Subject: Locking pliers for tapping sealed refrigerant tubes

We supply refrigeration fitters and appliance recyclers. Many units reach them with no service port, and the charge has to be drawn off before repair or scrapping. We want locking pliers that clamp on a copper tube, pierce it without leaking and give a hose connection. We expect to sell 20,000 a year.

They must take every tube from 6.35 to 22.2 mm across, with walls of 0.6 to 1.2 mm, and need no loose adaptors. They must not break through the far side of the smallest tube. The hose side is a 1/4 inch SAE male flare, 7/16-20 UNF. Pressure reaches 30 bar. When the hose comes off, the port must shut by itself.

One person works the tool, often at arm's length behind a compressor. Closing should take no more than 300 N at the hand and releasing no more than 100 N. In between, it has to stay on the tube with nobody holding it. Pipes sit close to panels, so please keep it under 25 mm thick and 230 mm long at any setting. It is carried all day, so 400 g is the limit.

It will live in a damp van and get covered in refrigerant oil. Our repair bench must be able to renew whatever wears at the puncture.

We need a factory cost of 25 dollars or less. How and where you make it is up to you.

## Design

**What the tube asks for**

The hardest case is a 1.2 mm copper wall. I take 800 N at the point to pierce it and squeeze a seal round the hole, a figure to be tested. Gas adds little: 30 bar on a 9 mm seal face is 3 × 64 = 190 N. The tool must hold its thrust unattended, and the closed gap must vary by 22.2 − 6.35 = 15.85 mm.

**Why a toggle and not a plain lever**

The tube sits about 53 mm in front of the jaw's pivot. In a 230 mm tool the hand can act about 110 mm behind the pivot. A plain lever then gives 300 × 110 / 53 = 620 N, which does not pierce the thick wall. It also needs a separate catch.

A toggle gains force as it straightens, and locks once past its line. The moving handle turns on the moving jaw's heel, and a link runs from that handle back to a seat in the fixed handle. At 800 N on the tube, the heel's lever arm of 26 mm gives 800 × 53 / 26 = 1,600 N along the toggle. The link is 3 mm plate and about 8 mm wide at its narrowest, so plain compression there is about 67 MPa.

**Covering all tubes with one screw**

A soft seal cannot absorb 15.85 mm. The piercing head could screw through its holder, but at the port's 1.27 mm pitch that takes over twelve turns and twists the hose. Instead, an M8 screw in the fixed handle's tail moves the link's seat. Ten millimetres of screw, or eight turns, covers the whole range, and the head stays put.

Run too far home, the screw would let the point strike the floor of the empty notch, or break through the smallest tube. Its hexagon therefore lands on the handle's tail 0.66 mm past the setting for 6.35 mm. This last half turn closes the jaw by 1.2 mm, which is what I expect pin play and flex to take. Under the hexagon the screw is turned down to 6 mm, so that it lands before the thread's end can jam.

The moving jaw swings on an arc. At the smallest tube the arc runs 15 degrees from square to the handle, and at the largest 24 degrees. I set the needle's axis at 19 degrees, so the tube's centre stays close to it. The jaw holds the tube in a notch of 4 mm radius, opened to a 120 degree vee 11 mm wide. The largest tube touches just at the vee's lips.

**Piercing and sealing**

The needle is hardened stainless steel, 2.4 mm across with a 1.5 mm bore. Round it stands a chloroprene seal 10 mm high, and the point lies 0.4 mm below the seal's face, so rubber rings the spot before metal touches it.

Locked, the seal shortens by 3.3 mm and the point stands 2.9 mm into the tube. The 30 degree bevel takes 2.4 × tan 30 = 1.4 mm, so its heel is 1.5 mm deep and through a 1.2 mm wall. In a 6.35 mm tube with that wall, 6.35 − 1.2 − 2.9 = 2.2 mm is left before the far side. With the screw at its stop, 2.2 − 1.2 = 1.0 mm is left even if nothing flexes.

The needle is pressed 0.02 mm tight into a brass port body, up to a shoulder. With the valve core out, a worn needle can be punched out from behind. A thread would cost more turning for the same job. The seal snaps over a barb on the needle.

**Carrying the thrust back to the handle**

The body's shoulder bears on a ledge in a steel collar. The ring of contact between 11.9 and 11.25 mm is 11.8 mm², so 800 N gives 68 MPa. The hard squeeze of 3,000 N described below gives 254 MPa, over S235's yield of 235 MPa, so the ledge and the body's brass shoulder, which may yield sooner still, must be widened. One cone point set screw stands in a dimple and stops the body turning when a hose is screwed on. With the cap off, loosening it frees the whole head. The head lies in the plane of the pliers, so the 21 mm collar sets the thickness.

The collar is welded to the fixed jaw, which two 7 mm rivets hold 22 mm apart. The thrust acts 46 mm from the front rivet and puts 800 × 46 / 22 = 1,700 N on the rear one and about 2,400 N on the front one. The jaw's neck, about 9 mm deep beside the pivot, then sees roughly 260 MPa. A hard squeeze with the screw set too tight could bring an estimated 3,000 N and nearly 1,000 MPa, which calls for alloy steel hardened to a yield above that. The usual 900 MPa of 42CrMo4 is too little.

The hard squeeze also sizes the rivets. It puts about 9,000 N on the fixed jaw's front rivet. A 5 mm one would see 9,000 / (2 × 19.6) = 230 MPa in shear, near the limit of soft steel, and if it sheared, gas would blow from the pierced tube at the fitter. At 7 mm it sees 9,000 / (2 × 38.5) = 117 MPa, and the rear rivet is the same part.

The toggle then carries 3,000 × 53 / 26 = 6,100 N through heel and knee. It meets the thrust at about 82 degrees, so the jaw's pivot takes about 7,200 N. These three rivets are 6.5 mm thick, with a 5.5 mm end in the far wall. That end sees 7,200 / (2 × 23.8) = 151 MPa at the pivot and 128 MPa at heel and knee. A 4.5 mm end would see 226 MPa at the pivot.

Beside the front rivet's hole the fixed jaw is about 14 mm deep, with a section modulus of about 180 mm³ less the hole. There 3,000 × 46 / 180 = 770 MPa, which is below the neck's stress. The moving jaw keeps about 2 mm of steel on each side of its pivot hole, for an average of 7,200 / (2 × 2 × 6) = 300 MPa.

**Locking and letting go**

The knee stops about 1.5 mm past the toggle's line, where the link's hump lands on the front of a release lever inside the moving handle. The thrust holds it there with about 1,600 × 1.5 / 25 = 100 N. The hump bears 21 mm in front of the lever's rivet, and a thumb 45 mm behind it needs about 50 N before friction. A spring from the moving jaw to the fixed handle then opens the tool and keeps the link on the screw's flat tip.

**What to press, forge and turn**

Two solid handles of 120 × 14 × 12 mm would weigh 320 g and leave 80 g for the rest. Both handles are therefore channels of 2 mm C45 sheet. Pressings also suit the cost aim, since 20,000 a year pays for the press tools. Our press cannot curl the fixed handle's tail shut, so a second small pressing is welded on before the M8 thread is tapped.

The jaws are forged in 42CrMo4, with 5 degrees of draft. Only the flanks that run between sheet walls are ground: 6.4 mm on the fixed jaw and 6.0 mm on the moving one, which leaves 0.2 mm a side. Both jaws also carry teeth.

The collar is turned from S235, which welds readily and stays soft enough to hold its tapped hole through the jaw's hardening. The link is blanked. Screw and rivets are cold headed, port body and cap are turned from brass bar, and the seal is moulded. Steel pressings, jaws and screw are nickel plated.

Bought parts are a 5V1 spring-loaded valve core, an M6 × 8 set screw and a 6.5 × 2 mm O-ring for the cap.

**Putting it together**

1. Weld collar to fixed jaw and cover to fixed handle, then tap, harden and plate.
2. Rivet the lever into the moving handle. Fit needle, seal and core to the port body.
3. Rivet the fixed jaw into its handle and slide the head into the collar from the tube's side.
4. Rivet in the moving jaw, hook on the spring, then slide in the link.
5. Rivet the moving handle to heel and link.
6. Fit the adjusting screw, set screw and cap with its ring.

**Check against the brief**

- Tubes of 6.35 to 22.2 mm, no adaptors: met by geometry, with eight turns of the screw.
- Walls of 0.6 to 1.2 mm: to be tested. The bevel clears the thickest by 0.3 mm, but only if the screw's extra half turn makes up for play and flex.
- Far side of the smallest tube: to be tested. By geometry 2.2 mm is left at the correct setting and 1.0 mm at the screw's stop.
- Port: met, 7/16-20 UNF with a 45 degree cone.
- 30 bar: to be tested at the puncture. The core is rated at 40 bar.
- Shuts when the hose comes off: met by the spring-loaded core, with a sealed cap behind it.
- Closing under 300 N: to be tested; estimated at 180 to 260 N.
- Releasing under 100 N: to be tested; estimated at 80 N at full thrust.
- Stays on unattended: met by the over-centre stop, 1.5 mm past the line against 0.3 mm of play at a pin.
- One person at arm's length: to be tested. The open handles are about 100 mm across at the fingers, and must open less if that is too wide.
- Length: met, at most 190 mm at the smallest tube and 199 mm at the largest, and about 217 mm with the screw on its last thread, against 230 mm.
- Thickness: met, 21 mm against 25 mm.
- Mass: met, 330 g against 400 g.
- Damp and oil: to be tested. Plating, brass, stainless steel and chloroprene serve it.
- Renewable wearing parts: met for needle and seal.
- 20,000 a year at 25 dollars: not costed, which must be done before tools are ordered. Pressed handles, headed rivets, a pressed-in needle and bought valve parts serve it.

Some weak spots stay open, and two must be settled by trials before release. Pin play and flex take an estimated 1.2 mm at the needle, so the screw is set about half a turn tighter than the geometry says. On a 6.35 mm tube that brings it to its stop, and a thick tube that dents may need more. Trials on thin and thick walls must therefore confirm the stop's place, or the screw's length under the hexagon must change. Backwards the screw has no stop and can come right out, so one must be added. The sheet outside the M8 thread is only 1.4 mm thick, and the hard squeeze pulls it at about 6,100 / 41 = 150 MPa, under half of C45's yield. My sums for the hard squeeze leave out the stress peaks at the edges of the rivet holes, so both jaws must be loaded to 3,000 N, and given more steel there if they crack or stretch. Bending of the fixed handle's open channel at that load has still to be worked out.

design.py (build123d, millimetres) builds the pieces and their assembly, and ends with product, the parts list, where each made piece names the folder of its shop programs. Its other words: bodies: what moves as one, the first standing still; joins: how the copies of a body hold; joints: a tree, each at 0 in the pose drawn; holds_by: the pair that keeps a setting, or hand, or load; stops: copies that meet at the end of a range; loops: pins that close a linkage; springs: their two ends; order: each copy with the way it comes from, and how far; show: about six seconds of the product at work; stands: false if it is held, hung or bolted down; comes_out: pulls right out; yearly: how many are made in a year; spec: the ratings, loads, sizes and flows of such a product.

FILE: design.py
"""Refrigerant piercing pliers: toggle locking pliers with a 1/4 inch SAE piercing valve in the fixed jaw."""
from bisect import bisect
from functools import cache
from itertools import pairwise
from math import atan2, degrees, dist, hypot, pi, radians, sqrt, tan

from build123d import *


# The pliers lie on their side, open. The jaw's pivot is at x = y = 0, the screw runs along y, and points are (x, y).
SHEET, JAW_T, LINK_T, SIDE_PLAY = 2, 6, 3, 0.2
FIXED_T = JAW_T + 2 * SIDE_PLAY  # the fixed jaw is riveted tight, and keeps the cheeks off the moving jaw
CHEEK = FIXED_T / 2 + SHEET  # half the width over the cheeks and ears
WAIST = LINK_T / 2 + SIDE_PLAY + SHEET  # half the width of the moving handle where it is pressed in to the link
GRIP = 7  # half the width of the moving handle at the lever
# A rivet: shank, tenon, grip, head (across, high), closing head. A pivot's shoulder bears on the far wall and keeps the side play
PIVOT_D, TENON_D, PIN_D, PIN_TENON_D, DOME, SPUN = 6.5, 5.5, 3, 2.4, (9.5, 2), (7.5, 1.3)
RIVET = (7, 7, 2 * CHEEK, DOME, DOME)
PIVOT_RIVET = (PIVOT_D, TENON_D, 2 * CHEEK, DOME, SPUN)
KNEE_RIVET = (PIVOT_D, TENON_D, 2 * WAIST, DOME, SPUN)
LEVER_RIVET = (PIN_D, PIN_TENON_D, 2 * GRIP, (5, 1.3), (3.8, 0.8))
WALL_PLAY, RUN_PLAY = 0.1, 0.2  # of a rivet in a wall, and in the piece that turns on it
RIVET_HOLE, PIVOT_HOLE, LEVER_HOLE = RIVET[0] + WALL_PLAY, PIVOT_D + RUN_PLAY, PIN_D + RUN_PLAY
JAW_RIVETS = [(-10.2, -10.3), (-7.2, 11.5)]
FIXED_PINS = [*[(at, RIVET) for at in JAW_RIVETS], ((0, 0), PIVOT_RIVET)]

# Fixed handle. A row: y, the back's x, half the width, the depth of the back's crown, the x at which the walls would meet.
SCREW_X, TAIL_END, BARREL_R, TAIL_R, TAIL_SEAM = -9.3, 108.5, 6.7, 5.4, -3.7
BARREL, TAIL = (SCREW_X - BARREL_R, BARREL_R, BARREL_R), (SCREW_X - TAIL_R, TAIL_R, TAIL_R, TAIL_SEAM)
# The press cannot curl lips and tail shut before they are tapped and hardened. From this y back, what lies in front of
# the screw's axis is a small second pressing, welded on and dressed flush
COVER_Y, ROOT_GAP = 58, 0.2
FIXED_ROWS = [(-23, -20.2, CHEEK, 4, 17), (0, -18.5, CHEEK, 4, 17), (17, -16.8, CHEEK, 4, 14), (30, -16, 6, 5.2, 11),
              (48, *BARREL, 6), (COVER_Y, *BARREL, 5.2), (66, *BARREL, -1.1), (92, *BARREL, -1.1), (99, *TAIL), (TAIL_END + 1, *TAIL)]
CHEEK_EDGE = [(-21, -20.6), (-9, -18.4), (-1.7, -15.8), (3.8, -11.8), (7.3, -6.5), (8.3, -0.5), (7.2, 5.5), (2.7, 23), (-0.6, 40), (-1.6, 52)]
LIP_EDGE = [CHEEK_EDGE[-1], (-1.7, 58), (-1.2, 64), (-0.8, 70)]
LIP_GAP, LIP_END, SEAM_START, SLOT_R, SEAM = 4.2, 88, 97, 1, 0.3
LEAD_IN = 0.2  # the countersink of each inside thread
TAB_Y, TAB_W, TAB_L, TAB_ANGLE = 50, 2, 8, 55  # the spring's tab, lanced from the back

# Collar and piercing head, drawn along z from the collar's middle toward the tube
HEAD_AT, HEAD_ANGLE = (-0.5, -56.1), 19
COLLAR_D, COLLAR_W, COLLAR_BORE, COLLAR_EDGE = 21, 10, 12.1, 0.5
MID = COLLAR_D / 2  # the height of the middle plane
BODY_D, BODY_FRONT, BODY_BACK = 11.9, 8.8, -21.5
SHOULDER_Z, LEDGE_BORE = -3.6, 11.25  # the body's shoulder bears on a ledge in the collar, which takes the needle's thrust
SET_D, SET_L, SET_TIP_D, SET_TIP_R = 6, 8, 1.5, 4  # ISO 4027; its cone stands in a dimple, and keeps the body from turning
SET_CONE, DIMPLE_D, DIMPLE_L = (SET_D - SET_TIP_D) / 2, SET_TIP_D + BODY_D - 2 * SET_TIP_R, 2.3
FLARE_D, FLARE_PITCH, FLARE_NOSE, FLARE_ROOT = 11.11, 1.27, 6.2, 9.2  # 1/4 inch SAE J513 male flare, 7/16-20 UNF, 45 degrees
FLARE_THREAD, FLARE_NECK = (-17.8, -11.4), -9.2
CORE_D, CORE_PITCH, CORE_BORE, CHAMBER_D = 5.3, 0.706, 4.6, 4  # 5V1 core chamber
CORE_THREAD, CORE_SEAT, CHAMBER_L, CORE_LIFT = 8.9, (10, 12), 23, 1.5  # depths from the flare's nose, and the room for the pin's lift
SEAL_D, SEAL_TIP_D, SEAL_FACE = 10, 9, 15.2  # 80 Shore A; a face seal, which the locked jaws shorten by 3.3 against the tube
SOCKET_D, SOCKET_L, SEAL_FOOT_D = 10.2, 3.6, 8  # the seal stands on the socket's floor, with room to swell above its foot
FOOT_SEAT_D, FOOT_SEAT_L = 7.6, 1.1  # centres the seal's foot, and squeezes it on the needle's neck by a fifth
SOCKET_FLOOR = BODY_FRONT - SOCKET_L
SEAL_L = SEAL_FACE - SOCKET_FLOOR
NEEDLE_D, NEEDLE_BORE, NEEDLE_BEVEL, NEEDLE_L = 2.4, 1.5, 30, SEAL_L - 0.4  # the rubber rings the point before it touches the tube
NEEDLE_SEAT, NEEDLE_FIT, NEEDLE_SHANK = 3, 0.02, 2.5  # the press fit holds the needle as it leaves the tube; a worn one is punched out from behind
NECK_D, NECK_L, BARB_D, BARB_L, SEAL_FIT = 4, 1.1, 4.8, 1.5, 0.5  # the seal's lip snaps over a barb on the needle
CAP_MOUTH, CAP_L, CAP_D, CAP_END_D, KNURL_D, CAP_KNURL = -9.5, 14, 13, 12, 13.5, (3.5, 11)
CAP_BORE, CAP_DEPTH = 9.8, 12.7
RING_BORE, RING_CORD, GLAND_D, GLAND_W = 6.5, 2, 10.2, 1.7  # the ring is captive in a seat behind the thread, and the flare squeezes it by a fifth
RELIEF_W, RAMP_ANGLE, RAMP_R = 2.15, 20, 1  # from the thread's relief a rounded lead-in takes the ring into its seat, ISO 3601-2
GLAND_START = CAP_DEPTH - GLAND_W
RAMP_START = GLAND_START - (FLARE_D - GLAND_D) / 2 / tan(radians(RAMP_ANGLE))
CAP_THREAD = RAMP_START - RELIEF_W

# Jaws, forged. A corner: x, y, radius. Each toothed pad rises from its foot to its crown.
DRAFT, EDGE_R, PAD_T = 5, 0.8, 9
FIXED_GROUND, MOVING_GROUND = -21, -15  # from these y back the flanks are ground to size, for the side play between cheeks and ears
FIXED_JAW = [(-8.2, -49.9, 1.5), (-9.9, -44.3, 3), (-17.9, -24.5, 4), (-17.7, -21.8, 1.5), (-16.7, -20.2, 2),
             (-15.3, 0, 30), (-13.5, 17.5, 2.5), (-1, 17.5, 3), (-1, 7, 1.5), (-5.9, 4.4, 5), (-5.9, -3.6, 8),  # the shank fills the handle's back
             (1.2, -14, 2), (1.2, -22, 1.5), (-1.6, -25.5, 3), (-1, -33, 20), (1.6, -46.5, 1.5)]
FIXED_FOOT = [(6, -51, 1), (-7, -51, 1), (-10, -29, 5), (-3.5, -23.2, 3), (6, -23.2, 1)]
FIXED_CROWN = [(5, -50.5, 0.5), (-0.5, -50.5, 0.5), (-4.5, -31, 2), (-2.6, -26.5, 1), (5, -26.5, 0.5)]
FIXED_TEETH = [(-2.8, -28), (-2.7, -30.3), (-2.4, -32.6), (-2, -34.9), (-1.5, -37.2), (-1, -39.5), (-0.5, -41.8)]  # roots
ANVIL_TEETH = [(0.5, -20.5 + 1.6 * k) for k in range(4)]
BOSS_T, BOSS_L = 10, 3.5
# The moving jaw is drawn about its pivot with the teeth along y.
JAW_ANGLE, HEEL, EYE, EYE_D, EYE_T = 31, (27.6, -2.6), (13.6, 2.6), 2.4, 2.4
MOVING_JAW = [(2, -63.5, 1.2), (7, -63.5, 1.2), (18.5, -21, 30), (35.5, -3, 5), (27.5, 5.2, 5), (20.5, 1.8, 3), (14, 6.4, 4),
              (7, 3.6, 3), (2, 5.4, 3), (-5.4, 5.4, 5.3), (-5.4, -3.4, 5), (-0.6, -6, 3),  # the pivot's boss
              (-1, -22, 2), (2.2, -25.5, 2), (2.8, -32, 30), (2, -40, 30)]
MOVING_FOOT = [(-3, -66, 1), (7.9, -66, 1), (11.5, -23.8, 5), (-3, -23.8, 1)]
MOVING_CROWN = [(-2, -65, 0.5), (3.4, -65, 0.5), (4.5, -26, 1), (-2, -26, 0.5)]
FINE_PITCH, COARSE_PITCH = 1.4, 2.3
MOVING_TEETH = [*[(3, -62.2 + FINE_PITCH * k) for k in (0, 1, 2, 12, 13, 14, 15)],
                *[(x, -39 + COARSE_PITCH * k) for k, x in enumerate((3.4, 3.7, 3.9, 4, 3.9, 3.6))]]
NOTCH, NOTCH_R = (0.9, -52.9), 4
VEE, VEE_ANGLE, VEE_MOUTH = (5.2, -52.4), 120, 11  # the notch's lips are bevelled to this vee, which centres the larger tubes
HOLLOW, HOLLOW_SIZE, HOLLOW_SLOPE = (1.5, -19.8, 1.4), (10, 7), 10  # the bevelled hollow behind the teeth

# Moving handle and lever, drawn about the heel's rivet; rows as for the fixed handle
HANDLE_ANGLE, HANDLE_END, EAR_R, WEB_START, OPEN = -38, 113.8, 6, 8.7, -24
TIP_L, HANDLE_TIP, LEVER_TIP = 9, 7.6, 6.8  # the round tips: length, and half widths
KNEE, LEVER_AT = (-10.8, 22.3), (-6.3, 67.7)
HANDLE_PINS = [((0, 0), PIVOT_RIVET), (KNEE, KNEE_RIVET), (LEVER_AT, LEVER_RIVET)]
HANDLE_ROWS = [(-7, 13, CHEEK, 4), (1, 9.8, CHEEK, 4), (9, 5.3, CHEEK, 4), (17, 2.3, WAIST, WAIST), (28, -0.5, WAIST, WAIST), (44, -2.2, 6.7, 5),
               (60, 0.1, GRIP, 5), (76, 3.2, GRIP, 5), (94, 6.3, 7.5, 5), (HANDLE_END + 1, 6.8, 7.5, 5)]
HANDLE_EDGE = [(-9.6, 7), (-14.9, 17), (-16.4, 24), (-15.5, 32), (-12.7, 46), (-11.8, 60), (-10.2, 68), (-6.8, 74.5), (-3.2, 81), (0.5, 88.5), (3, 98), (3.9, 115)]
LEVER_T, LEVER_START, LEVER_END, LEVER_HALF = 1.5, 45, 116.4, GRIP - SHEET - 0.2
LEVER_ROWS = [(LEVER_START - 1, -4.4, 4.3, 3.8), (53, -3.4, 4.5, 3.8), (64, -1.9, LEVER_HALF, 3.8),
              (82, -1.9, LEVER_HALF, 3.8), (95, -3.6, 5.3, 4), (108, -7.5, 10, 4), (LEVER_END + 1, -8, 10, 4)]
LEVER_EDGE = [(-6.5, LEVER_START - 1), (-6.6, 54), (-9.4, 64), (-9.6, 70), (-7.2, 82), (-6.9, 91), (-8.4, 100), (-10.8, 108), (-12, 117)]
HANDLE_ROWS, LEVER_ROWS = ([(*row, OPEN) for row in rows] for rows in (HANDLE_ROWS, LEVER_ROWS))

# Link, drawn from its rivet along y to the middle of its round tail
LINK_L, LINK_TAIL_R = 55, 4.4
LINK_EDGE = [(-5.5, 6, 10), (-6.8, 0, 10),
             (-4, -11.1, 2), (7, -3.8, 6.5),  # the toe, which ends the opening on the handle's floor
             (7, 13, 6), (14, 22, 4), (13.2, 27, 3), (5.2, 32.8, 10), (3.2, 43, 10), (LINK_TAIL_R, 49, 10)]
LUG_AT, LUG_D, LUG_H = (0.4, LINK_L - 2), 3.6, 1.8  # runs close under the lip, and keeps the tail on the screw's tip

SCREW_D, SCREW_PITCH, SCREW_L, HEX_AF, HEX_L, KNOB_D, KNOB_L = 8, 1.25, 30.3, 11, 4.5, 13, 4.5
# As drawn the screw suits a tube of 6.35 mm, and backed out by 10 one of 22.2. Run in by 0.66, its hexagon stops on the tail
SCREW_THREAD, SCREW_NECK, SCREW_TRAVEL = 28.3, 6, (-0.66, 10.5)
KNURL_TEETH, KNURL_ROW, KNURL_DEPTH = 30, 1, 0.25  # the diamond knurl of cap and knob
SPRING_D, SPRING_WIRE = 4.8, 0.7
SPRING_COILS, SPRING_FREE, SPRING_HOOK = 40, 39, (-11.5, 55)
LOCK_ANGLE, RELEASE_ANGLE = 63, 15  # the knee locks 1.5 mm past the toggle's line


def turned(point, angle, about=(0, 0)):
    """Where a point lies when its piece is turned by angle and set at about."""
    p = Vector(point).rotate(Axis.Z, angle) + Vector(about)
    return p.X, p.Y


HEEL_AT, EYE_AT = turned(HEEL, JAW_ANGLE), turned(EYE, JAW_ANGLE)
KNEE_AT = turned(KNEE, HANDLE_ANGLE, HEEL_AT)
TAIL_AT = (SCREW_X, KNEE_AT[1] + sqrt(LINK_L**2 - (KNEE_AT[0] - SCREW_X) ** 2))
LINK_ANGLE = degrees(atan2(KNEE_AT[0] - SCREW_X, TAIL_AT[1] - KNEE_AT[1]))
SPRING_L = dist(EYE_AT, SPRING_HOOK)
UP = (Align.CENTER, Align.CENTER, Align.MIN)


def sizes_at(rows, y):
    """A channel's sizes at y, on smooth curves through its rows that never overshoot them."""
    rates = [[(q - p) / (b[0] - a[0]) for p, q in zip(a, b)] for a, b in pairwise(rows)]
    slopes = [rates[0], *([2 * p * q / (p + q) if p * q > 0 else 0 for p, q in zip(a, b)] for a, b in pairwise(rates)), rates[-1]]
    k = min(max(bisect([row[0] for row in rows], y), 1), len(rows) - 1)
    h = rows[k][0] - rows[k - 1][0]
    t = (y - rows[k - 1][0]) / h
    return [a + (b - a) * t * t * (3 - 2 * t) + h * t * (1 - t) * (p * (1 - t) - q * t)
            for a, b, p, q in zip(rows[k - 1], rows[k], slopes[k - 1], slopes[k])][1:]


def oval(rows, y, wall):
    """A channel's section at y, closed at the front, or the room within that wall."""
    back, half, crown, front = sizes_at(rows, y)
    thick = [wall * hypot(1, (b - a) / 0.02) for a, b in zip(sizes_at(rows, y - 0.01), sizes_at(rows, y + 0.01))]
    way = 1 if front > back else -1
    a, b, side = back + way * crown, front - way * half, half - thick[1]
    with BuildLine() as section:
        EllipticalCenterArc((a, 0), crown - thick[0], side, start_angle=90 * way, arc_size=180)
        Line((a, -way * side), (b, -way * side))
        EllipticalCenterArc((b, 0), half - thick[3], side, start_angle=-90 * way, arc_size=180)
        Line((b, way * side), (a, way * side))
    return Plane.XZ.offset(-y) * section.wire()


def channel(rows, wall=0):
    """The body of a pressed channel along y, or the room within that wall."""
    start, length = rows[0][0], rows[-1][0] - rows[0][0]
    count = round(length / 2.5)
    return Solid.make_loft([oval(rows, start + length * k / count, wall) for k in range(count + 1)])


def rounded(corners, z=0):
    """A face at height z within corners (x, y, radius)."""
    with BuildSketch() as sketch:
        Polygon(*[corner[:2] for corner in corners], align=None)
        for x, y, r in corners:
            if r:
                fillet(sketch.vertices().sort_by_distance((x, y, 0))[0], r)
    face = Pos(0, 0, z) * sketch.face()
    return face if face.normal_at().Z > 0 else -face


def revolved(profile):
    """A round body about z from (diameter, z) corners."""
    with BuildPart() as body:
        with BuildSketch(Plane.XZ):
            Polygon(*[(d / 2, z) for d, z in profile], align=None)
        revolve(axis=Axis.Z)
    return body.part


def knurled(blank, d, start, end):
    """The blank with a diamond knurl on its diameter d, between two heights."""
    root, rows = d / 2 - KNURL_DEPTH, round((end - start) / KNURL_ROW)
    half, step = pi * root / KNURL_TEETH, (end - start) / rows
    with BuildPart() as point:
        with BuildSketch(Plane.YZ.offset(-0.05)) as foot:
            Polygon((half, 0), (0, step), (-half, 0), (0, -step))
            offset(amount=-0.02)
        loft([foot.sketch, Vertex(KNURL_DEPTH, 0, 0)])
    with BuildPart() as piece:
        add(blank)
        add(revolved([(2 * root, start), (d, start), (d, end), (2 * root, end)]), mode=Mode.SUBTRACT)
        with Locations([Pos(0, 0, start + row * step) * Rot(0, 0, 180 * row / KNURL_TEETH) for row in range(1, rows)]):
            with PolarLocations(root, KNURL_TEETH):
                add(point.part)
    return piece.part


def rivet_holes(pins):
    """The holes for (place, rivet) pairs: the shank's in the near wall, the tenon's in the far one."""
    with BuildPart() as holes:
        for at, (shank, tenon, grip, *_) in pins:
            with Locations(at):
                Cylinder((shank + WALL_PLAY) / 2, grip, align=UP)
                Cylinder((tenon + WALL_PLAY) / 2, 2 * grip)
    return holes.part


def lip_gap():
    """The slot between the lips, seen along x. It narrows to a round end, which starts no crack."""
    with BuildSketch(Plane.YZ.offset(SCREW_X)) as gap:
        with BuildLine():
            Polyline((COVER_Y, 0), (COVER_Y, LIP_GAP / 2), (LIP_END, LIP_GAP / 2))
            taper = TangentArc((LIP_END, LIP_GAP / 2), (SEAM_START - SLOT_R, SLOT_R), tangent=(1, 0))
            Polyline(taper @ 1, (SEAM_START - SLOT_R, 0), (COVER_Y, 0))
        make_face()
        mirror(about=Plane.XZ)
        with Locations((SEAM_START - SLOT_R, 0)):
            Circle(SLOT_R)
    return gap.sketch


@cache
def fixed_channel():
    """The fixed handle with its tail cover, as welded and tapped."""
    with BuildPart() as shell:
        add(channel(FIXED_ROWS))
        add(channel(FIXED_ROWS, SHEET), mode=Mode.SUBTRACT)
        with BuildSketch():
            with BuildLine():
                Spline(CHEEK_EDGE)
                Spline(LIP_EDGE)
                Polyline(LIP_EDGE[-1], (LIP_EDGE[-1][0], TAIL_END), (CHEEK_EDGE[0][0], TAIL_END), CHEEK_EDGE[0])
            make_face()
        extrude(amount=10, both=True, mode=Mode.INTERSECT)
        extrude(lip_gap(), amount=12, mode=Mode.SUBTRACT)
        with Locations(Plane((SCREW_X, TAIL_END, 0), z_dir=(0, 1, 0))):
            CounterSinkHole(SCREW_D / 2, SCREW_D / 2 + LEAD_IN, TAIL_END - LIP_END, 90)
    return shell.part


COVER_ZONE = Pos(SCREW_X, COVER_Y) * Box(20, TAIL_END, 20, align=(Align.MIN, Align.MIN, Align.CENTER))
TAB_ROOT = Pos(SCREW_X - BARREL_R + SHEET / 2, TAB_Y)
ALONG_Y = (Align.CENTER, Align.MIN, Align.CENTER)


def make_fixed_handle():
    with BuildPart() as handle:
        add(fixed_channel())
        add(Pos(-ROOT_GAP / 2, -ROOT_GAP / 2) * COVER_ZONE, mode=Mode.SUBTRACT)
        add(rivet_holes(FIXED_PINS), mode=Mode.SUBTRACT)
        with Locations(TAB_ROOT):
            Box(2 * SHEET, TAB_L, TAB_W, align=ALONG_Y, mode=Mode.SUBTRACT)
            Box(SHEET, TAB_L, TAB_W, rotation=(0, 0, -TAB_ANGLE), align=ALONG_Y)
    return handle.part


def seam_line():
    with BuildPart() as line:
        with BuildSketch(Plane.XZ.offset(1 - SEAM_START)):
            add(grooves([(TAIL_SEAM - SEAM, 0)], 0))
        extrude(amount=SEAM_START - TAIL_END - 2)
    return line.part


def make_tail_cover():
    with BuildPart() as cover:
        add(fixed_channel())
        add(Pos(ROOT_GAP / 2, ROOT_GAP / 2) * COVER_ZONE, mode=Mode.INTERSECT)
        add(seam_line(), mode=Mode.SUBTRACT)
    return cover.part


def spoon(rows, wall, side, start, end, half):
    """An open channel, trimmed to its side view and to a round tip at end."""
    with BuildPart() as shell:
        add(channel(rows))
        add(channel(rows, wall), mode=Mode.SUBTRACT)
        extrude(side, amount=10, both=True, mode=Mode.INTERSECT)
        with BuildSketch(Plane.YZ):
            with Locations((end - TIP_L, 0)):
                Ellipse(TIP_L, half)
                Rectangle(end - TIP_L - start, 2 * half, align=(Align.MAX, Align.CENTER))
        extrude(amount=25, both=True, mode=Mode.INTERSECT)
    return shell.part


def make_moving_handle():
    with BuildSketch() as side:
        with BuildLine():
            ear = CenterArc((0, 0), EAR_R, 205, 193)
            Spline(ear @ 0, *HANDLE_EDGE)
            notch = FilletPolyline(ear @ 1, (0.8, WEB_START), (15, WEB_START), radius=1.2)
            Polyline(notch @ 1, (15, HANDLE_EDGE[-1][1]), HANDLE_EDGE[-1])
        make_face()
    with BuildPart() as handle:
        add(spoon(HANDLE_ROWS, SHEET, side.sketch, -2 * EAR_R, HANDLE_END, HANDLE_TIP))
        add(rivet_holes(HANDLE_PINS), mode=Mode.SUBTRACT)
    return handle.part


def make_release_lever():
    with BuildSketch() as side:
        with BuildLine():
            Spline(LEVER_EDGE)
            Polyline(LEVER_EDGE[0], (0, LEVER_EDGE[0][1]), (0, LEVER_EDGE[-1][1]), LEVER_EDGE[-1])
        make_face()
    with BuildPart() as lever:
        add(spoon(LEVER_ROWS, LEVER_T, side.sketch, LEVER_START, LEVER_END, LEVER_TIP))
        with Locations(LEVER_AT):
            Hole(LEVER_HOLE / 2)
    return lever.part

def make_link():
    with BuildPart() as link:
        with BuildSketch():
            add(rounded([*LINK_EDGE, (LINK_TAIL_R, LINK_L, 0), (-LINK_TAIL_R, LINK_L, 0)]))
            with Locations((0, LINK_L)):
                Circle(LINK_TAIL_R)
        extrude(amount=LINK_T / 2, both=True)
        Hole(PIVOT_HOLE / 2)
        with Locations((*LUG_AT, LINK_T / 2)):
            Cylinder(LUG_D / 2, LUG_H, align=UP)
        with Locations((*LUG_AT, -LINK_T / 2)):
            Cylinder(LUG_D / 2, LUG_H, align=UP, mode=Mode.SUBTRACT)
    return link.part


def drafted(corners, height):
    with BuildPart() as plate:
        extrude(rounded(corners), amount=height)
        draft(plate.faces().filter_by(Plane.XY, reverse=True), Plane.XY, DRAFT)
    return plate.part


def forged_half(corners, thick, foot, crown):
    """The upper half of a jaw: a drafted plate with a round edge, and the pad that carries the teeth."""
    with BuildPart() as pad:
        loft([rounded(foot, JAW_T / 2 - 1), rounded(crown, PAD_T / 2)])
        add(drafted(corners, PAD_T / 2), mode=Mode.INTERSECT)
    with BuildPart() as half:
        add(drafted(corners, thick / 2))
        fillet(half.edges().group_by(Axis.Z)[-1], EDGE_R)
        add(pad.part)
    return half.part


def grooves(roots, angle):
    """Square vees, as between a jaw's teeth, which open toward angle."""
    with BuildSketch() as vees:
        with Locations(roots):
            Rectangle(3, 3, rotation=angle - 45, align=Align.MIN)
    return vees.sketch

def fixed_jaw_forging():
    with BuildPart() as jaw:
        with BuildSketch(Plane(HEAD_AT, x_dir=turned((0, 1), HEAD_ANGLE), z_dir=turned((1, 0), HEAD_ANGLE))):
            Polygon((0, 0), (MID + BOSS_L, 0), (MID + BOSS_L, FIXED_T / 2), (MID, BOSS_T / 2), (0, BOSS_T / 2), align=None)
        extrude(amount=COLLAR_W, both=True)
        add(drafted(FIXED_JAW, BOSS_T / 2), mode=Mode.INTERSECT)
        add(forged_half(FIXED_JAW, FIXED_T, FIXED_FOOT, FIXED_CROWN))
        mirror(about=Plane.XY)
    return jaw.part


def make_fixed_jaw():
    with BuildPart() as jaw:
        add(fixed_jaw_forging())
        extrude(grooves(FIXED_TEETH + ANVIL_TEETH, 0), amount=BOSS_T, both=True, mode=Mode.SUBTRACT)
        with Locations(Pos(HEAD_AT) * Rot(0, 0, HEAD_ANGLE)):  # the collar's seat
            Cylinder(COLLAR_D / 2, 2 * COLLAR_W, rotation=(0, 90, 0), mode=Mode.SUBTRACT)
        with Locations(JAW_RIVETS):
            Hole(RIVET_HOLE / 2)
    return jaw.part


def moving_jaw_forging():
    with BuildPart() as jaw:
        add(forged_half(MOVING_JAW, JAW_T, MOVING_FOOT, MOVING_CROWN))
        with Locations((*EYE, EYE_T / 2)):  # thinned for the spring's hook
            Cone(3.6, 5.3, 3, align=UP, mode=Mode.SUBTRACT)
        with BuildSketch(Plane(HOLLOW).rotated((0, -HOLLOW_SLOPE, 0))):
            RectangleRounded(*HOLLOW_SIZE, 0.5)
        extrude(amount=4, taper=-25, mode=Mode.SUBTRACT)
        mirror(about=Plane.XY)
    return jaw.part


def make_moving_jaw():
    with BuildPart() as jaw:
        add(moving_jaw_forging())
        extrude(grooves(MOVING_TEETH, 180), amount=PAD_T, both=True, mode=Mode.SUBTRACT)
        with Locations(NOTCH):
            Hole(NOTCH_R)
        with BuildSketch():
            flanks = ((-1, NOTCH_R / 2), (-1, VEE_MOUTH), (1, VEE_MOUTH), (1, NOTCH_R / 2))
            Polygon(*[turned((-along, 0), side * VEE_ANGLE / 2, VEE) for side, along in flanks], align=None)
        extrude(amount=PAD_T, both=True, mode=Mode.SUBTRACT)
        with Locations((0, 0), HEEL):
            Hole(PIVOT_HOLE / 2)
        with Locations(EYE):
            Hole(EYE_D / 2)
    return jaw.part


def make_adjusting_screw():
    knob, end = SCREW_L + HEX_L, SCREW_L + HEX_L + KNOB_L
    with BuildPart() as screw:
        with BuildSketch(Plane.XY.offset(SCREW_L)):
            RegularPolygon(HEX_AF / 2, 6, major_radius=False)
        extrude(amount=HEX_L)
        add(revolved([(0, SCREW_L), (HEX_AF - 0.4, SCREW_L), (KNOB_D, SCREW_L + 0.7), (KNOB_D, knob), (0, knob)]), mode=Mode.INTERSECT)
        add(revolved([(0, 0), (SCREW_D - 1.2, 0), (SCREW_D, 0.8), (SCREW_D, SCREW_THREAD), (SCREW_NECK, SCREW_THREAD), (SCREW_NECK, knob), (KNOB_D, knob), (KNOB_D, end - 0.8), (KNOB_D - 1.6, end), (0, end)]))
    return knurled(screw.part, KNOB_D, knob, end - 0.8)


def domed(d, tenon, grip, head, closing):
    """A rivet as set, with its head toward +z."""
    with BuildPart() as rivet:
        add(revolved([(0, grip / 2), (d, grip / 2), (d, SHEET - grip / 2), *[(tenon, SHEET - grip / 2)] * (tenon < d), (tenon, -grip / 2), (0, -grip / 2)]))
        for side, (across, high) in ((1, head), (-1, closing)):
            with BuildSketch(Plane.XZ):
                with BuildLine():
                    rim = Polyline([(r, side * (grip / 2 + z)) for r, z in ((0, high), (0, 0), (across / 2, 0), (across / 2, 0.2))])
                    TangentArc(rim @ 0, rim @ 1, tangent=(1, 0))
                make_face()
            revolve(axis=Axis.Z)
    return rivet.part


def make_rivet():
    return domed(*RIVET)


def make_pivot_rivet():
    return domed(*PIVOT_RIVET)


def make_knee_rivet():
    return domed(*KNEE_RIVET)


def make_lever_rivet():
    return domed(*LEVER_RIVET)


def make_spring():
    with BuildPart() as spring:
        Cylinder(SPRING_D / 2, SPRING_L, align=UP)
        Hole(SPRING_D / 2 - SPRING_WIRE)
    return spring.part


def make_collar():
    with BuildPart() as collar:
        Cylinder(COLLAR_D / 2, COLLAR_W)
        chamfer(collar.edges().filter_by(GeomType.CIRCLE), COLLAR_EDGE)
        with Locations((0, 0, COLLAR_W / 2)):
            CounterBoreHole(LEDGE_BORE / 2, COLLAR_BORE / 2, COLLAR_W / 2 - SHOULDER_Z)
        Cylinder(SET_D / 2, COLLAR_D, rotation=(90, 0, 0), align=UP, mode=Mode.SUBTRACT)
    return collar.part


FLARE_SLOPE = (FLARE_D - FLARE_ROOT) / 2
BODY_OUTSIDE = [(FLARE_NOSE, BODY_BACK), (FLARE_ROOT, BODY_BACK + (FLARE_ROOT - FLARE_NOSE) / 2), (FLARE_ROOT, FLARE_THREAD[0]),
                (FLARE_D, FLARE_THREAD[0] + FLARE_SLOPE), (FLARE_D, FLARE_THREAD[1]), (FLARE_ROOT, FLARE_THREAD[1]), (FLARE_ROOT, FLARE_NECK),
                (FLARE_D, FLARE_NECK), (FLARE_D, SHOULDER_Z), (BODY_D, SHOULDER_Z), (BODY_D, BODY_FRONT - 0.3), (BODY_D - 0.6, BODY_FRONT)]


def make_port_body():
    chamber = [(CHAMBER_D, CHAMBER_L), (CHAMBER_D, CORE_SEAT[1]), (CORE_BORE, CORE_SEAT[0]), (CORE_BORE, CORE_THREAD), (CORE_D, CORE_THREAD),
               (CORE_D, LEAD_IN), (CORE_D + 2 * LEAD_IN, 0)]
    seat = [(SOCKET_D, BODY_FRONT), (SOCKET_D, SOCKET_FLOOR + FOOT_SEAT_L), (FOOT_SEAT_D, SOCKET_FLOOR + FOOT_SEAT_L), (FOOT_SEAT_D, SOCKET_FLOOR),
            (NEEDLE_SEAT, SOCKET_FLOOR), (NEEDLE_SEAT, BODY_BACK + CHAMBER_L + 0.3)]
    with BuildPart() as body:
        add(revolved([*BODY_OUTSIDE, *seat, *[(d, BODY_BACK + z) for d, z in chamber]]))
        with Locations(Plane.XZ.offset(BODY_D / 2)):
            CounterSinkHole(SET_TIP_D / 2, DIMPLE_D / 2, DIMPLE_L, 90)
    return body.part


NEEDLE_OUTSIDE = [(NEEDLE_D, NEEDLE_L), (NEEDLE_D, NECK_L + BARB_L), (BARB_D, NECK_L + 0.3), (BARB_D, NECK_L), (NECK_D, NECK_L), (NECK_D, 0),
                  (NEEDLE_SEAT + NEEDLE_FIT, 0), (NEEDLE_SEAT + NEEDLE_FIT, 0.3 - NEEDLE_SHANK), (NEEDLE_SEAT - 0.4, -NEEDLE_SHANK)]


def make_needle():
    with BuildPart() as needle:
        add(revolved([*NEEDLE_OUTSIDE, (NEEDLE_BORE, -NEEDLE_SHANK), (NEEDLE_BORE, NEEDLE_L)]))
        split(bisect_by=Plane((-NEEDLE_D / 2, 0, NEEDLE_L)).rotated((0, NEEDLE_BEVEL, 0)), keep=Keep.BOTTOM)
    return needle.part


# The seal's bore passes the point without touching it, and leaves room above the barb.
SEAL_INSIDE = [(NEEDLE_D + 0.1, SEAL_L), (NEEDLE_D + 0.1, SOCKET_L), (BARB_D, NECK_L + 1), (BARB_D, NECK_L), (NECK_D - SEAL_FIT, NECK_L),
               (NECK_D - SEAL_FIT, 0.4), (NECK_D + SEAL_FIT, 0)]


def make_tube_seal():
    with BuildPart() as seal:
        add(revolved([(FOOT_SEAT_D - 0.4, 0), (SEAL_FOOT_D, 0.4), (SEAL_FOOT_D, SOCKET_L - 1), (SEAL_D, SOCKET_L), (SEAL_TIP_D, SEAL_L), *SEAL_INSIDE]))
        fillet(seal.edges().group_by(Axis.Z)[-1].sort_by(SortBy.RADIUS)[-1], 0.6)
    return seal.part


CAP_OUTSIDE = [(CAP_D - 0.6, 0), (CAP_D, -0.3), (CAP_D, -CAP_KNURL[0]), (KNURL_D, -CAP_KNURL[0] - 0.3), (KNURL_D, -CAP_KNURL[1]),
               (CAP_END_D, -CAP_KNURL[1]), (CAP_END_D, 0.6 - CAP_L), (CAP_END_D - 1.2, -CAP_L)]


def make_cap():
    inside = [(0, -CAP_DEPTH), (GLAND_D, -CAP_DEPTH), (GLAND_D, -GLAND_START), (FLARE_D, -RAMP_START), (FLARE_D, -LEAD_IN), (FLARE_D + 2 * LEAD_IN, 0)]
    with BuildPart() as cap:
        add(revolved([*CAP_OUTSIDE, (0, -CAP_L), *inside]))
        fillet(cap.edges().sort_by_distance((0, GLAND_D / 2, -GLAND_START))[0], RAMP_R)
    return knurled(cap.part, KNURL_D, -CAP_KNURL[1], -CAP_KNURL[0])


def make_cap_ring():
    with BuildPart() as ring:
        Torus((RING_BORE + RING_CORD) / 2, RING_CORD / 2)
    return ring.part


def make_core_shell():  # a standard short valve core, from the flare's nose
    with BuildPart() as shell:
        add(revolved([(3.6, 4), (CORE_D, 4), (CORE_D, 7), (4.2, 7), (4.2, CORE_SEAT[0]), (CORE_BORE, CORE_SEAT[0]), (CHAMBER_D, CORE_SEAT[1]),
                      (3.2, CORE_SEAT[1]), (3.2, 15), (2.4, 15), (2.4, 7), (3.6, 6)]))
        with Locations((0, 0, 0.9 + CORE_LIFT)):  # the bridge, which the key turns
            Box(4.2, 1.6, 3.1 - CORE_LIFT, align=UP)
        Hole(0.5)
    return shell.part


def make_core_pin():  # the core's pin and poppet
    return revolved([(0, 0.3), (1.6, 0.3), (1.6, 0.9), (0.9, 0.9), (0.9, 15), (2.9, 15), (2.9, 17), (0.9, 17.5), (0.9, 19), (0, 19)])


def make_set_screw():
    with BuildPart() as screw:
        add(revolved([(0, 0), (SET_D - 0.8, 0), (SET_D, -0.4), (SET_D, SET_CONE - SET_L), (SET_TIP_D, -SET_L), (0, -SET_L)]))
        with BuildSketch():
            RegularPolygon(1.5, 6, major_radius=False)
        extrude(amount=-2.4, mode=Mode.SUBTRACT)
    return screw.part


if __name__ == "__main__":
    frame = Pos(0, 0, MID)
    handle = frame * Pos(HEEL_AT) * Rot(0, 0, HANDLE_ANGLE)
    head = frame * Pos(HEAD_AT) * Rot(0, 0, HEAD_ANGLE) * Rot(0, 90, 0)
    spring = Plane((*EYE_AT, MID), x_dir=(0, 0, 1), z_dir=Vector(SPRING_HOOK) - Vector(EYE_AT)).location
    rivet, pivot_rivet = make_rivet(), make_pivot_rivet()
    assembly = Compound(children=[
        frame * make_fixed_handle(),  # Fixed handle-1
        frame * make_tail_cover(),  # Tail cover-1
        frame * make_fixed_jaw(),  # Fixed jaw-1
        frame * Rot(0, 0, JAW_ANGLE) * make_moving_jaw(),  # Moving jaw-1
        handle * make_moving_handle(),  # Moving handle-1
        handle * make_release_lever(),  # Release lever-1
        frame * Pos(KNEE_AT) * Rot(0, 0, LINK_ANGLE) * make_link(),  # Link-1
        frame * Pos(SCREW_X, TAIL_AT[1] + LINK_TAIL_R) * Rot(-90, 0, 30) * make_adjusting_screw(),  # Adjusting screw-1
        *[frame * Pos(place) * rivet for place in JAW_RIVETS],  # Rivet
        *[frame * Pos(place) * pivot_rivet for place in ((0, 0), HEEL_AT)],  # Pivot rivet
        handle * Pos(KNEE) * make_knee_rivet(),  # Knee rivet-1
        handle * Pos(LEVER_AT) * make_lever_rivet(),  # Lever rivet-1
        spring * make_spring(),  # Spring-1
        head * make_collar(),  # Collar-1
        head * Pos(0, -SET_TIP_R - SET_L) * Rot(90, 0, 0) * make_set_screw(),  # Set screw-1
        head * make_port_body(),  # Port body-1
        head * Pos(0, 0, SOCKET_FLOOR) * make_needle(),  # Needle-1
        head * Pos(0, 0, SOCKET_FLOOR) * make_tube_seal(),  # Tube seal-1
        head * Pos(0, 0, BODY_BACK) * make_core_shell(),  # Core shell-1
        head * Pos(0, 0, BODY_BACK) * make_core_pin(),  # Core pin-1
        head * Pos(0, 0, CAP_MOUTH) * make_cap(),  # Cap-1
        head * Pos(0, 0, CAP_MOUTH - CAP_DEPTH + RING_CORD / 2) * make_cap_ring(),  # Cap ring-1
    ])


def on_head(z):
    """A point on the needle's axis."""
    return [*turned((z, 0), HEAD_ANGLE, HEAD_AT), MID]


def made(name, material, finish="nickel", **words):
    return {name: {"folder": name.lower().replace(" ", "_"), "material": material, "finish": finish, **words}}


Z, TO_TUBE, TO_HOSE = [0, 0, 1], [*turned((1, 0), HEAD_ANGLE), 0], [*turned((-1, 0), HEAD_ANGLE), 0]
CORE = {"bought": "refrigeration valve core 5V1, short, spring loaded, 40 bar", "material": "brass", "finish": "nickel"}
PIERCE_N = 800  # to pierce a copper wall of 1.2 mm and squeeze the seal
CAP_OFF, HALF_INCH = -360 * 10, 360 * 3.2  # the cap's turns to come off, and the screw's to suit a 1/2 inch tube
TAIL_THREAD = [{"male": False, "d": SCREW_D, "pitch": SCREW_PITCH, "from": [SCREW_X, TAIL_END, 0], "to": [SCREW_X, SEAM_START - 2, 0]}]

product = {
    "name": "Refrigerant piercing pliers",
    "yearly": 20000,
    "pieces": {
        **made("Fixed handle", "steel C45", threads=TAIL_THREAD),
        **made("Tail cover", "steel C45", threads=TAIL_THREAD),
        **made("Moving handle", "steel C45"),
        **made("Release lever", "steel C45"),
        **made("Link", "steel C45"),
        **made("Fixed jaw", "alloy steel 42CrMo4"),
        **made("Moving jaw", "alloy steel 42CrMo4"),
        **made("Collar", "mild steel S235"),
        **made("Adjusting screw", "bolt steel 23MnB4",
               threads=[{"male": True, "d": SCREW_D, "pitch": SCREW_PITCH, "from": [0, 0, 0], "to": [0, 0, SCREW_THREAD]}]),
        **made("Rivet", "cold-heading steel C10C", set=True),
        **made("Pivot rivet", "cold-heading steel C10C", set=True),
        **made("Knee rivet", "cold-heading steel C10C", set=True),
        **made("Lever rivet", "cold-heading steel C10C", set=True),
        **made("Spring", "stainless steel 304", "stainless steel"),
        **made("Port body", "brass C360", "brass",
               threads=[{"male": True, "d": FLARE_D, "pitch": FLARE_PITCH, "from": [0, 0, FLARE_THREAD[0]], "to": [0, 0, FLARE_THREAD[1]]}]),
        **made("Cap", "brass C360", "brass", threads=[{"male": False, "d": FLARE_D, "pitch": FLARE_PITCH, "from": [0, 0, 0], "to": [0, 0, -CAP_THREAD]}]),
        **made("Needle", "stainless steel 420", "blackened steel"),
        **made("Tube seal", "rubber CR", "black rubber"),
        "Set screw": {"bought": f"cone point set screw ISO 4027 M{SET_D}x{SET_L}", "material": "steel", "finish": "blackened steel", "grams": 1,
                      "threads": [{"male": True, "d": SET_D, "pitch": 1, "from": [0, 0, 0], "to": [0, 0, SET_CONE - SET_L]}]},
        "Cap ring": {"bought": f"ORING {RING_BORE}x{RING_CORD}", "material": "rubber CR"},
        # One bought core, as its fixed and its moving part
        "Core shell": {**CORE, "grams": 0.6, "threads": [{"male": True, "d": CORE_D, "pitch": CORE_PITCH, "from": [0, 0, 4], "to": [0, 0, 7]}]},
        "Core pin": {**CORE, "grams": 0.2},
    },
    "bodies": {"frame": ["Fixed handle-1"], "jaw": ["Moving jaw-1"], "link": ["Link-1"], "handle": ["Moving handle-1", "Pivot rivet-2", "Knee rivet-1", "Lever rivet-1"],
               "lever": ["Release lever-1"], "screw": ["Adjusting screw-1"], "cap": ["Cap-1", "Cap ring-1"], "poppet": ["Core pin-1"]},
    "joins": [["Collar-1", "Fixed jaw-1", "weld"], ["Tail cover-1", "Fixed handle-1", "weld"],  # TIG, preheated
              *[[rivet, "Fixed handle-1", "stake"] for rivet in ("Rivet-1", "Rivet-2", "Pivot rivet-1")],
              *[[rivet, "Moving handle-1", "stake"] for rivet in ("Pivot rivet-2", "Knee rivet-1", "Lever rivet-1")],
              ["Needle-1", "Port body-1", "press"], ["Tube seal-1", "Needle-1", "snap"]],

    "joints": [
        # The range is what the tubes need; the screw stops inward, and can be turned right out
        {"name": "adjust", "type": "screw", "on": "frame", "moves": "screw", "at": [SCREW_X, TAIL_END, MID], "axis": [0, 1, 0], "pitch": SCREW_PITCH,
         "range": [360 * end / SCREW_PITCH for end in SCREW_TRAVEL]},
        {"name": "tail", "type": "turn-slide", "on": "frame", "moves": "link", "at": [*TAIL_AT, MID], "axis": [0, 1, 0], "about": Z, "range": list(SCREW_TRAVEL)},
        {"name": "squeeze", "type": "hinge", "on": "link", "moves": "handle", "at": [*KNEE_AT, MID], "axis": Z, "range": [0, LOCK_ANGLE]},
        {"name": "jaw", "type": "hinge", "on": "frame", "moves": "jaw", "at": [0, 0, MID], "axis": Z},
        {"name": "release", "type": "hinge", "on": "handle", "moves": "lever", "at": [*turned(LEVER_AT, HANDLE_ANGLE, HEEL_AT), MID], "axis": [0, 0, -1],
         "range": [0, RELEASE_ANGLE], "holds_by": "hand"},
        {"name": "uncap", "type": "screw", "on": "frame", "moves": "cap", "at": on_head(CAP_MOUTH), "axis": TO_TUBE, "pitch": FLARE_PITCH,
         "range": [CAP_OFF, 0], "comes_out": True},
        # The hose's depressor opens the core; its own spring and the gas shut it
        {"name": "valve", "type": "slide", "on": "frame", "moves": "poppet", "at": on_head(BODY_BACK), "axis": TO_TUBE,
         "range": [0, CORE_LIFT], "holds_by": "load"},
    ],
    "loops": [{"between": ["handle", "jaw"], "at": [*HEEL_AT, MID], "axis": Z},
              {"between": ["screw", "link"], "type": "ball", "at": [*TAIL_AT, MID], "axis": [0, 1, 0]}],
    "stops": [{"joint": "adjust", "at": 360 * SCREW_TRAVEL[0] / SCREW_PITCH, "between": ["Adjusting screw-1", "Fixed handle-1"]},
              {"joint": "squeeze", "at": 0, "between": ["Link-1", "Moving handle-1"]},
              {"joint": "squeeze", "at": LOCK_ANGLE, "between": ["Link-1", "Release lever-1"]},
              *[{"joint": "release", "at": end, "between": ["Release lever-1", "Moving handle-1"]} for end in (0, RELEASE_ANGLE)],
              *[{"joint": "valve", "at": end, "between": ["Core pin-1", "Core shell-1"]} for end in (0, CORE_LIFT)]],
    "springs": [{"copy": "Spring-1", "from": ["jaw", [*EYE_AT, MID]], "to": ["frame", [*SPRING_HOOK, MID]]}],

    "order": [
        {"group": "stock", "steps": [{"put": ["Fixed handle-1"]}, {"put": ["Tail cover-1"], "from": [1, 0, 0], "travel": 15}]},
        {"group": "nose", "steps": [{"put": ["Fixed jaw-1"]}, {"put": ["Collar-1"], "from": TO_HOSE, "travel": 20}]},
        {"group": "grip", "steps": [{"put": ["Moving handle-1"]}, {"put": ["Release lever-1"], "from": [*turned((-1, 0), HANDLE_ANGLE), 0], "travel": 20},
                                    {"put": ["Lever rivet-1"], "from": Z, "travel": 20}]},
        {"group": "head", "steps": [{"put": ["Port body-1"]}, {"put": ["Needle-1"], "from": TO_TUBE, "travel": 10},
                                    {"put": ["Tube seal-1"], "from": TO_TUBE, "travel": 10},
                                    {"put": ["Core shell-1", "Core pin-1"], "from": TO_HOSE, "travel": 25}]},
        {"group": "cap", "steps": [{"put": ["Cap-1"]}, {"put": ["Cap ring-1"], "from": TO_TUBE, "travel": 15}]},
        {"put": ["@stock"]},
        {"put": ["@nose"], "from": [1, 0, 0], "travel": 30},
        {"put": ["Rivet-1", "Rivet-2"], "from": Z, "travel": 20},
        {"put": ["@head"], "from": TO_TUBE, "travel": 30},
        {"put": ["Moving jaw-1"], "from": [1, 0, 0], "travel": 20},
        {"put": ["Pivot rivet-1"], "from": Z, "travel": 20},
        {"put": ["Spring-1"], "from": [1, 0, 0], "travel": 25},
        {"put": ["Link-1"], "path": [[1, -13, 0], [25, -10, 0]]},
        {"put": ["@grip"], "from": [*turned((1, 0), HANDLE_ANGLE), 0], "travel": 25},
        {"put": ["Pivot rivet-2", "Knee rivet-1"], "from": Z, "travel": 20},
        {"put": ["Adjusting screw-1"], "from": [0, 1, 0], "travel": 40},
        {"put": ["Set screw-1"], "from": [*turned((0, -1), HEAD_ANGLE), 0], "travel": 10},
        {"put": ["@cap"], "from": TO_HOSE, "travel": 15},
    ],
    "show": [{"move": {"uncap": CAP_OFF, "adjust": HALF_INCH, "squeeze": 0}, "seconds": 1.2}, {"move": {"squeeze": LOCK_ANGLE}, "seconds": 1.5},
             {"move": {"valve": CORE_LIFT}, "seconds": 0.5}, {"move": {"valve": 0}, "seconds": 0.3},
             {"move": {"release": RELEASE_ANGLE, "squeeze": LOCK_ANGLE - RELEASE_ANGLE}, "seconds": 0.7},
             {"move": {"release": 0, "squeeze": 0}, "seconds": 1}, {"move": {"uncap": 0, "adjust": 0, "squeeze": 0}, "seconds": 1}],
    "stands": False,  # a hand tool
    "spec": {
        "size": [None, None, COLLAR_D], "grams": 330, "mates": [["Port body-1", "7/16-20"]],
        "work": [{"drive": "squeeze", "by": "hand", "out": "jaw", "travel": 18, "newtons": PIERCE_N * -NOTCH[1]}],  # degrees, and N mm about the pivot
        "loads": [{"joint": "squeeze", "newtons": 300}, {"joint": "release", "newtons": 80}, {"in": "Port body-1", "bar": 30},
                  {"on": "Needle-1", "newtons": PIERCE_N, "way": TO_HOSE, "at": on_head(SOCKET_FLOOR + NEEDLE_L - 1)}],
        "flows": [{"of": "refrigerant", "bar": 30, "in": on_head(SOCKET_FLOOR + NEEDLE_L - 2), "out": [*on_head(BODY_BACK + 1.5)[:2], MID + 1.6],
                   "open": {"valve": CORE_LIFT, "uncap": CAP_OFF}, "shut": {"valve": 0, "uncap": CAP_OFF}, "bore": 1}],
    },
}
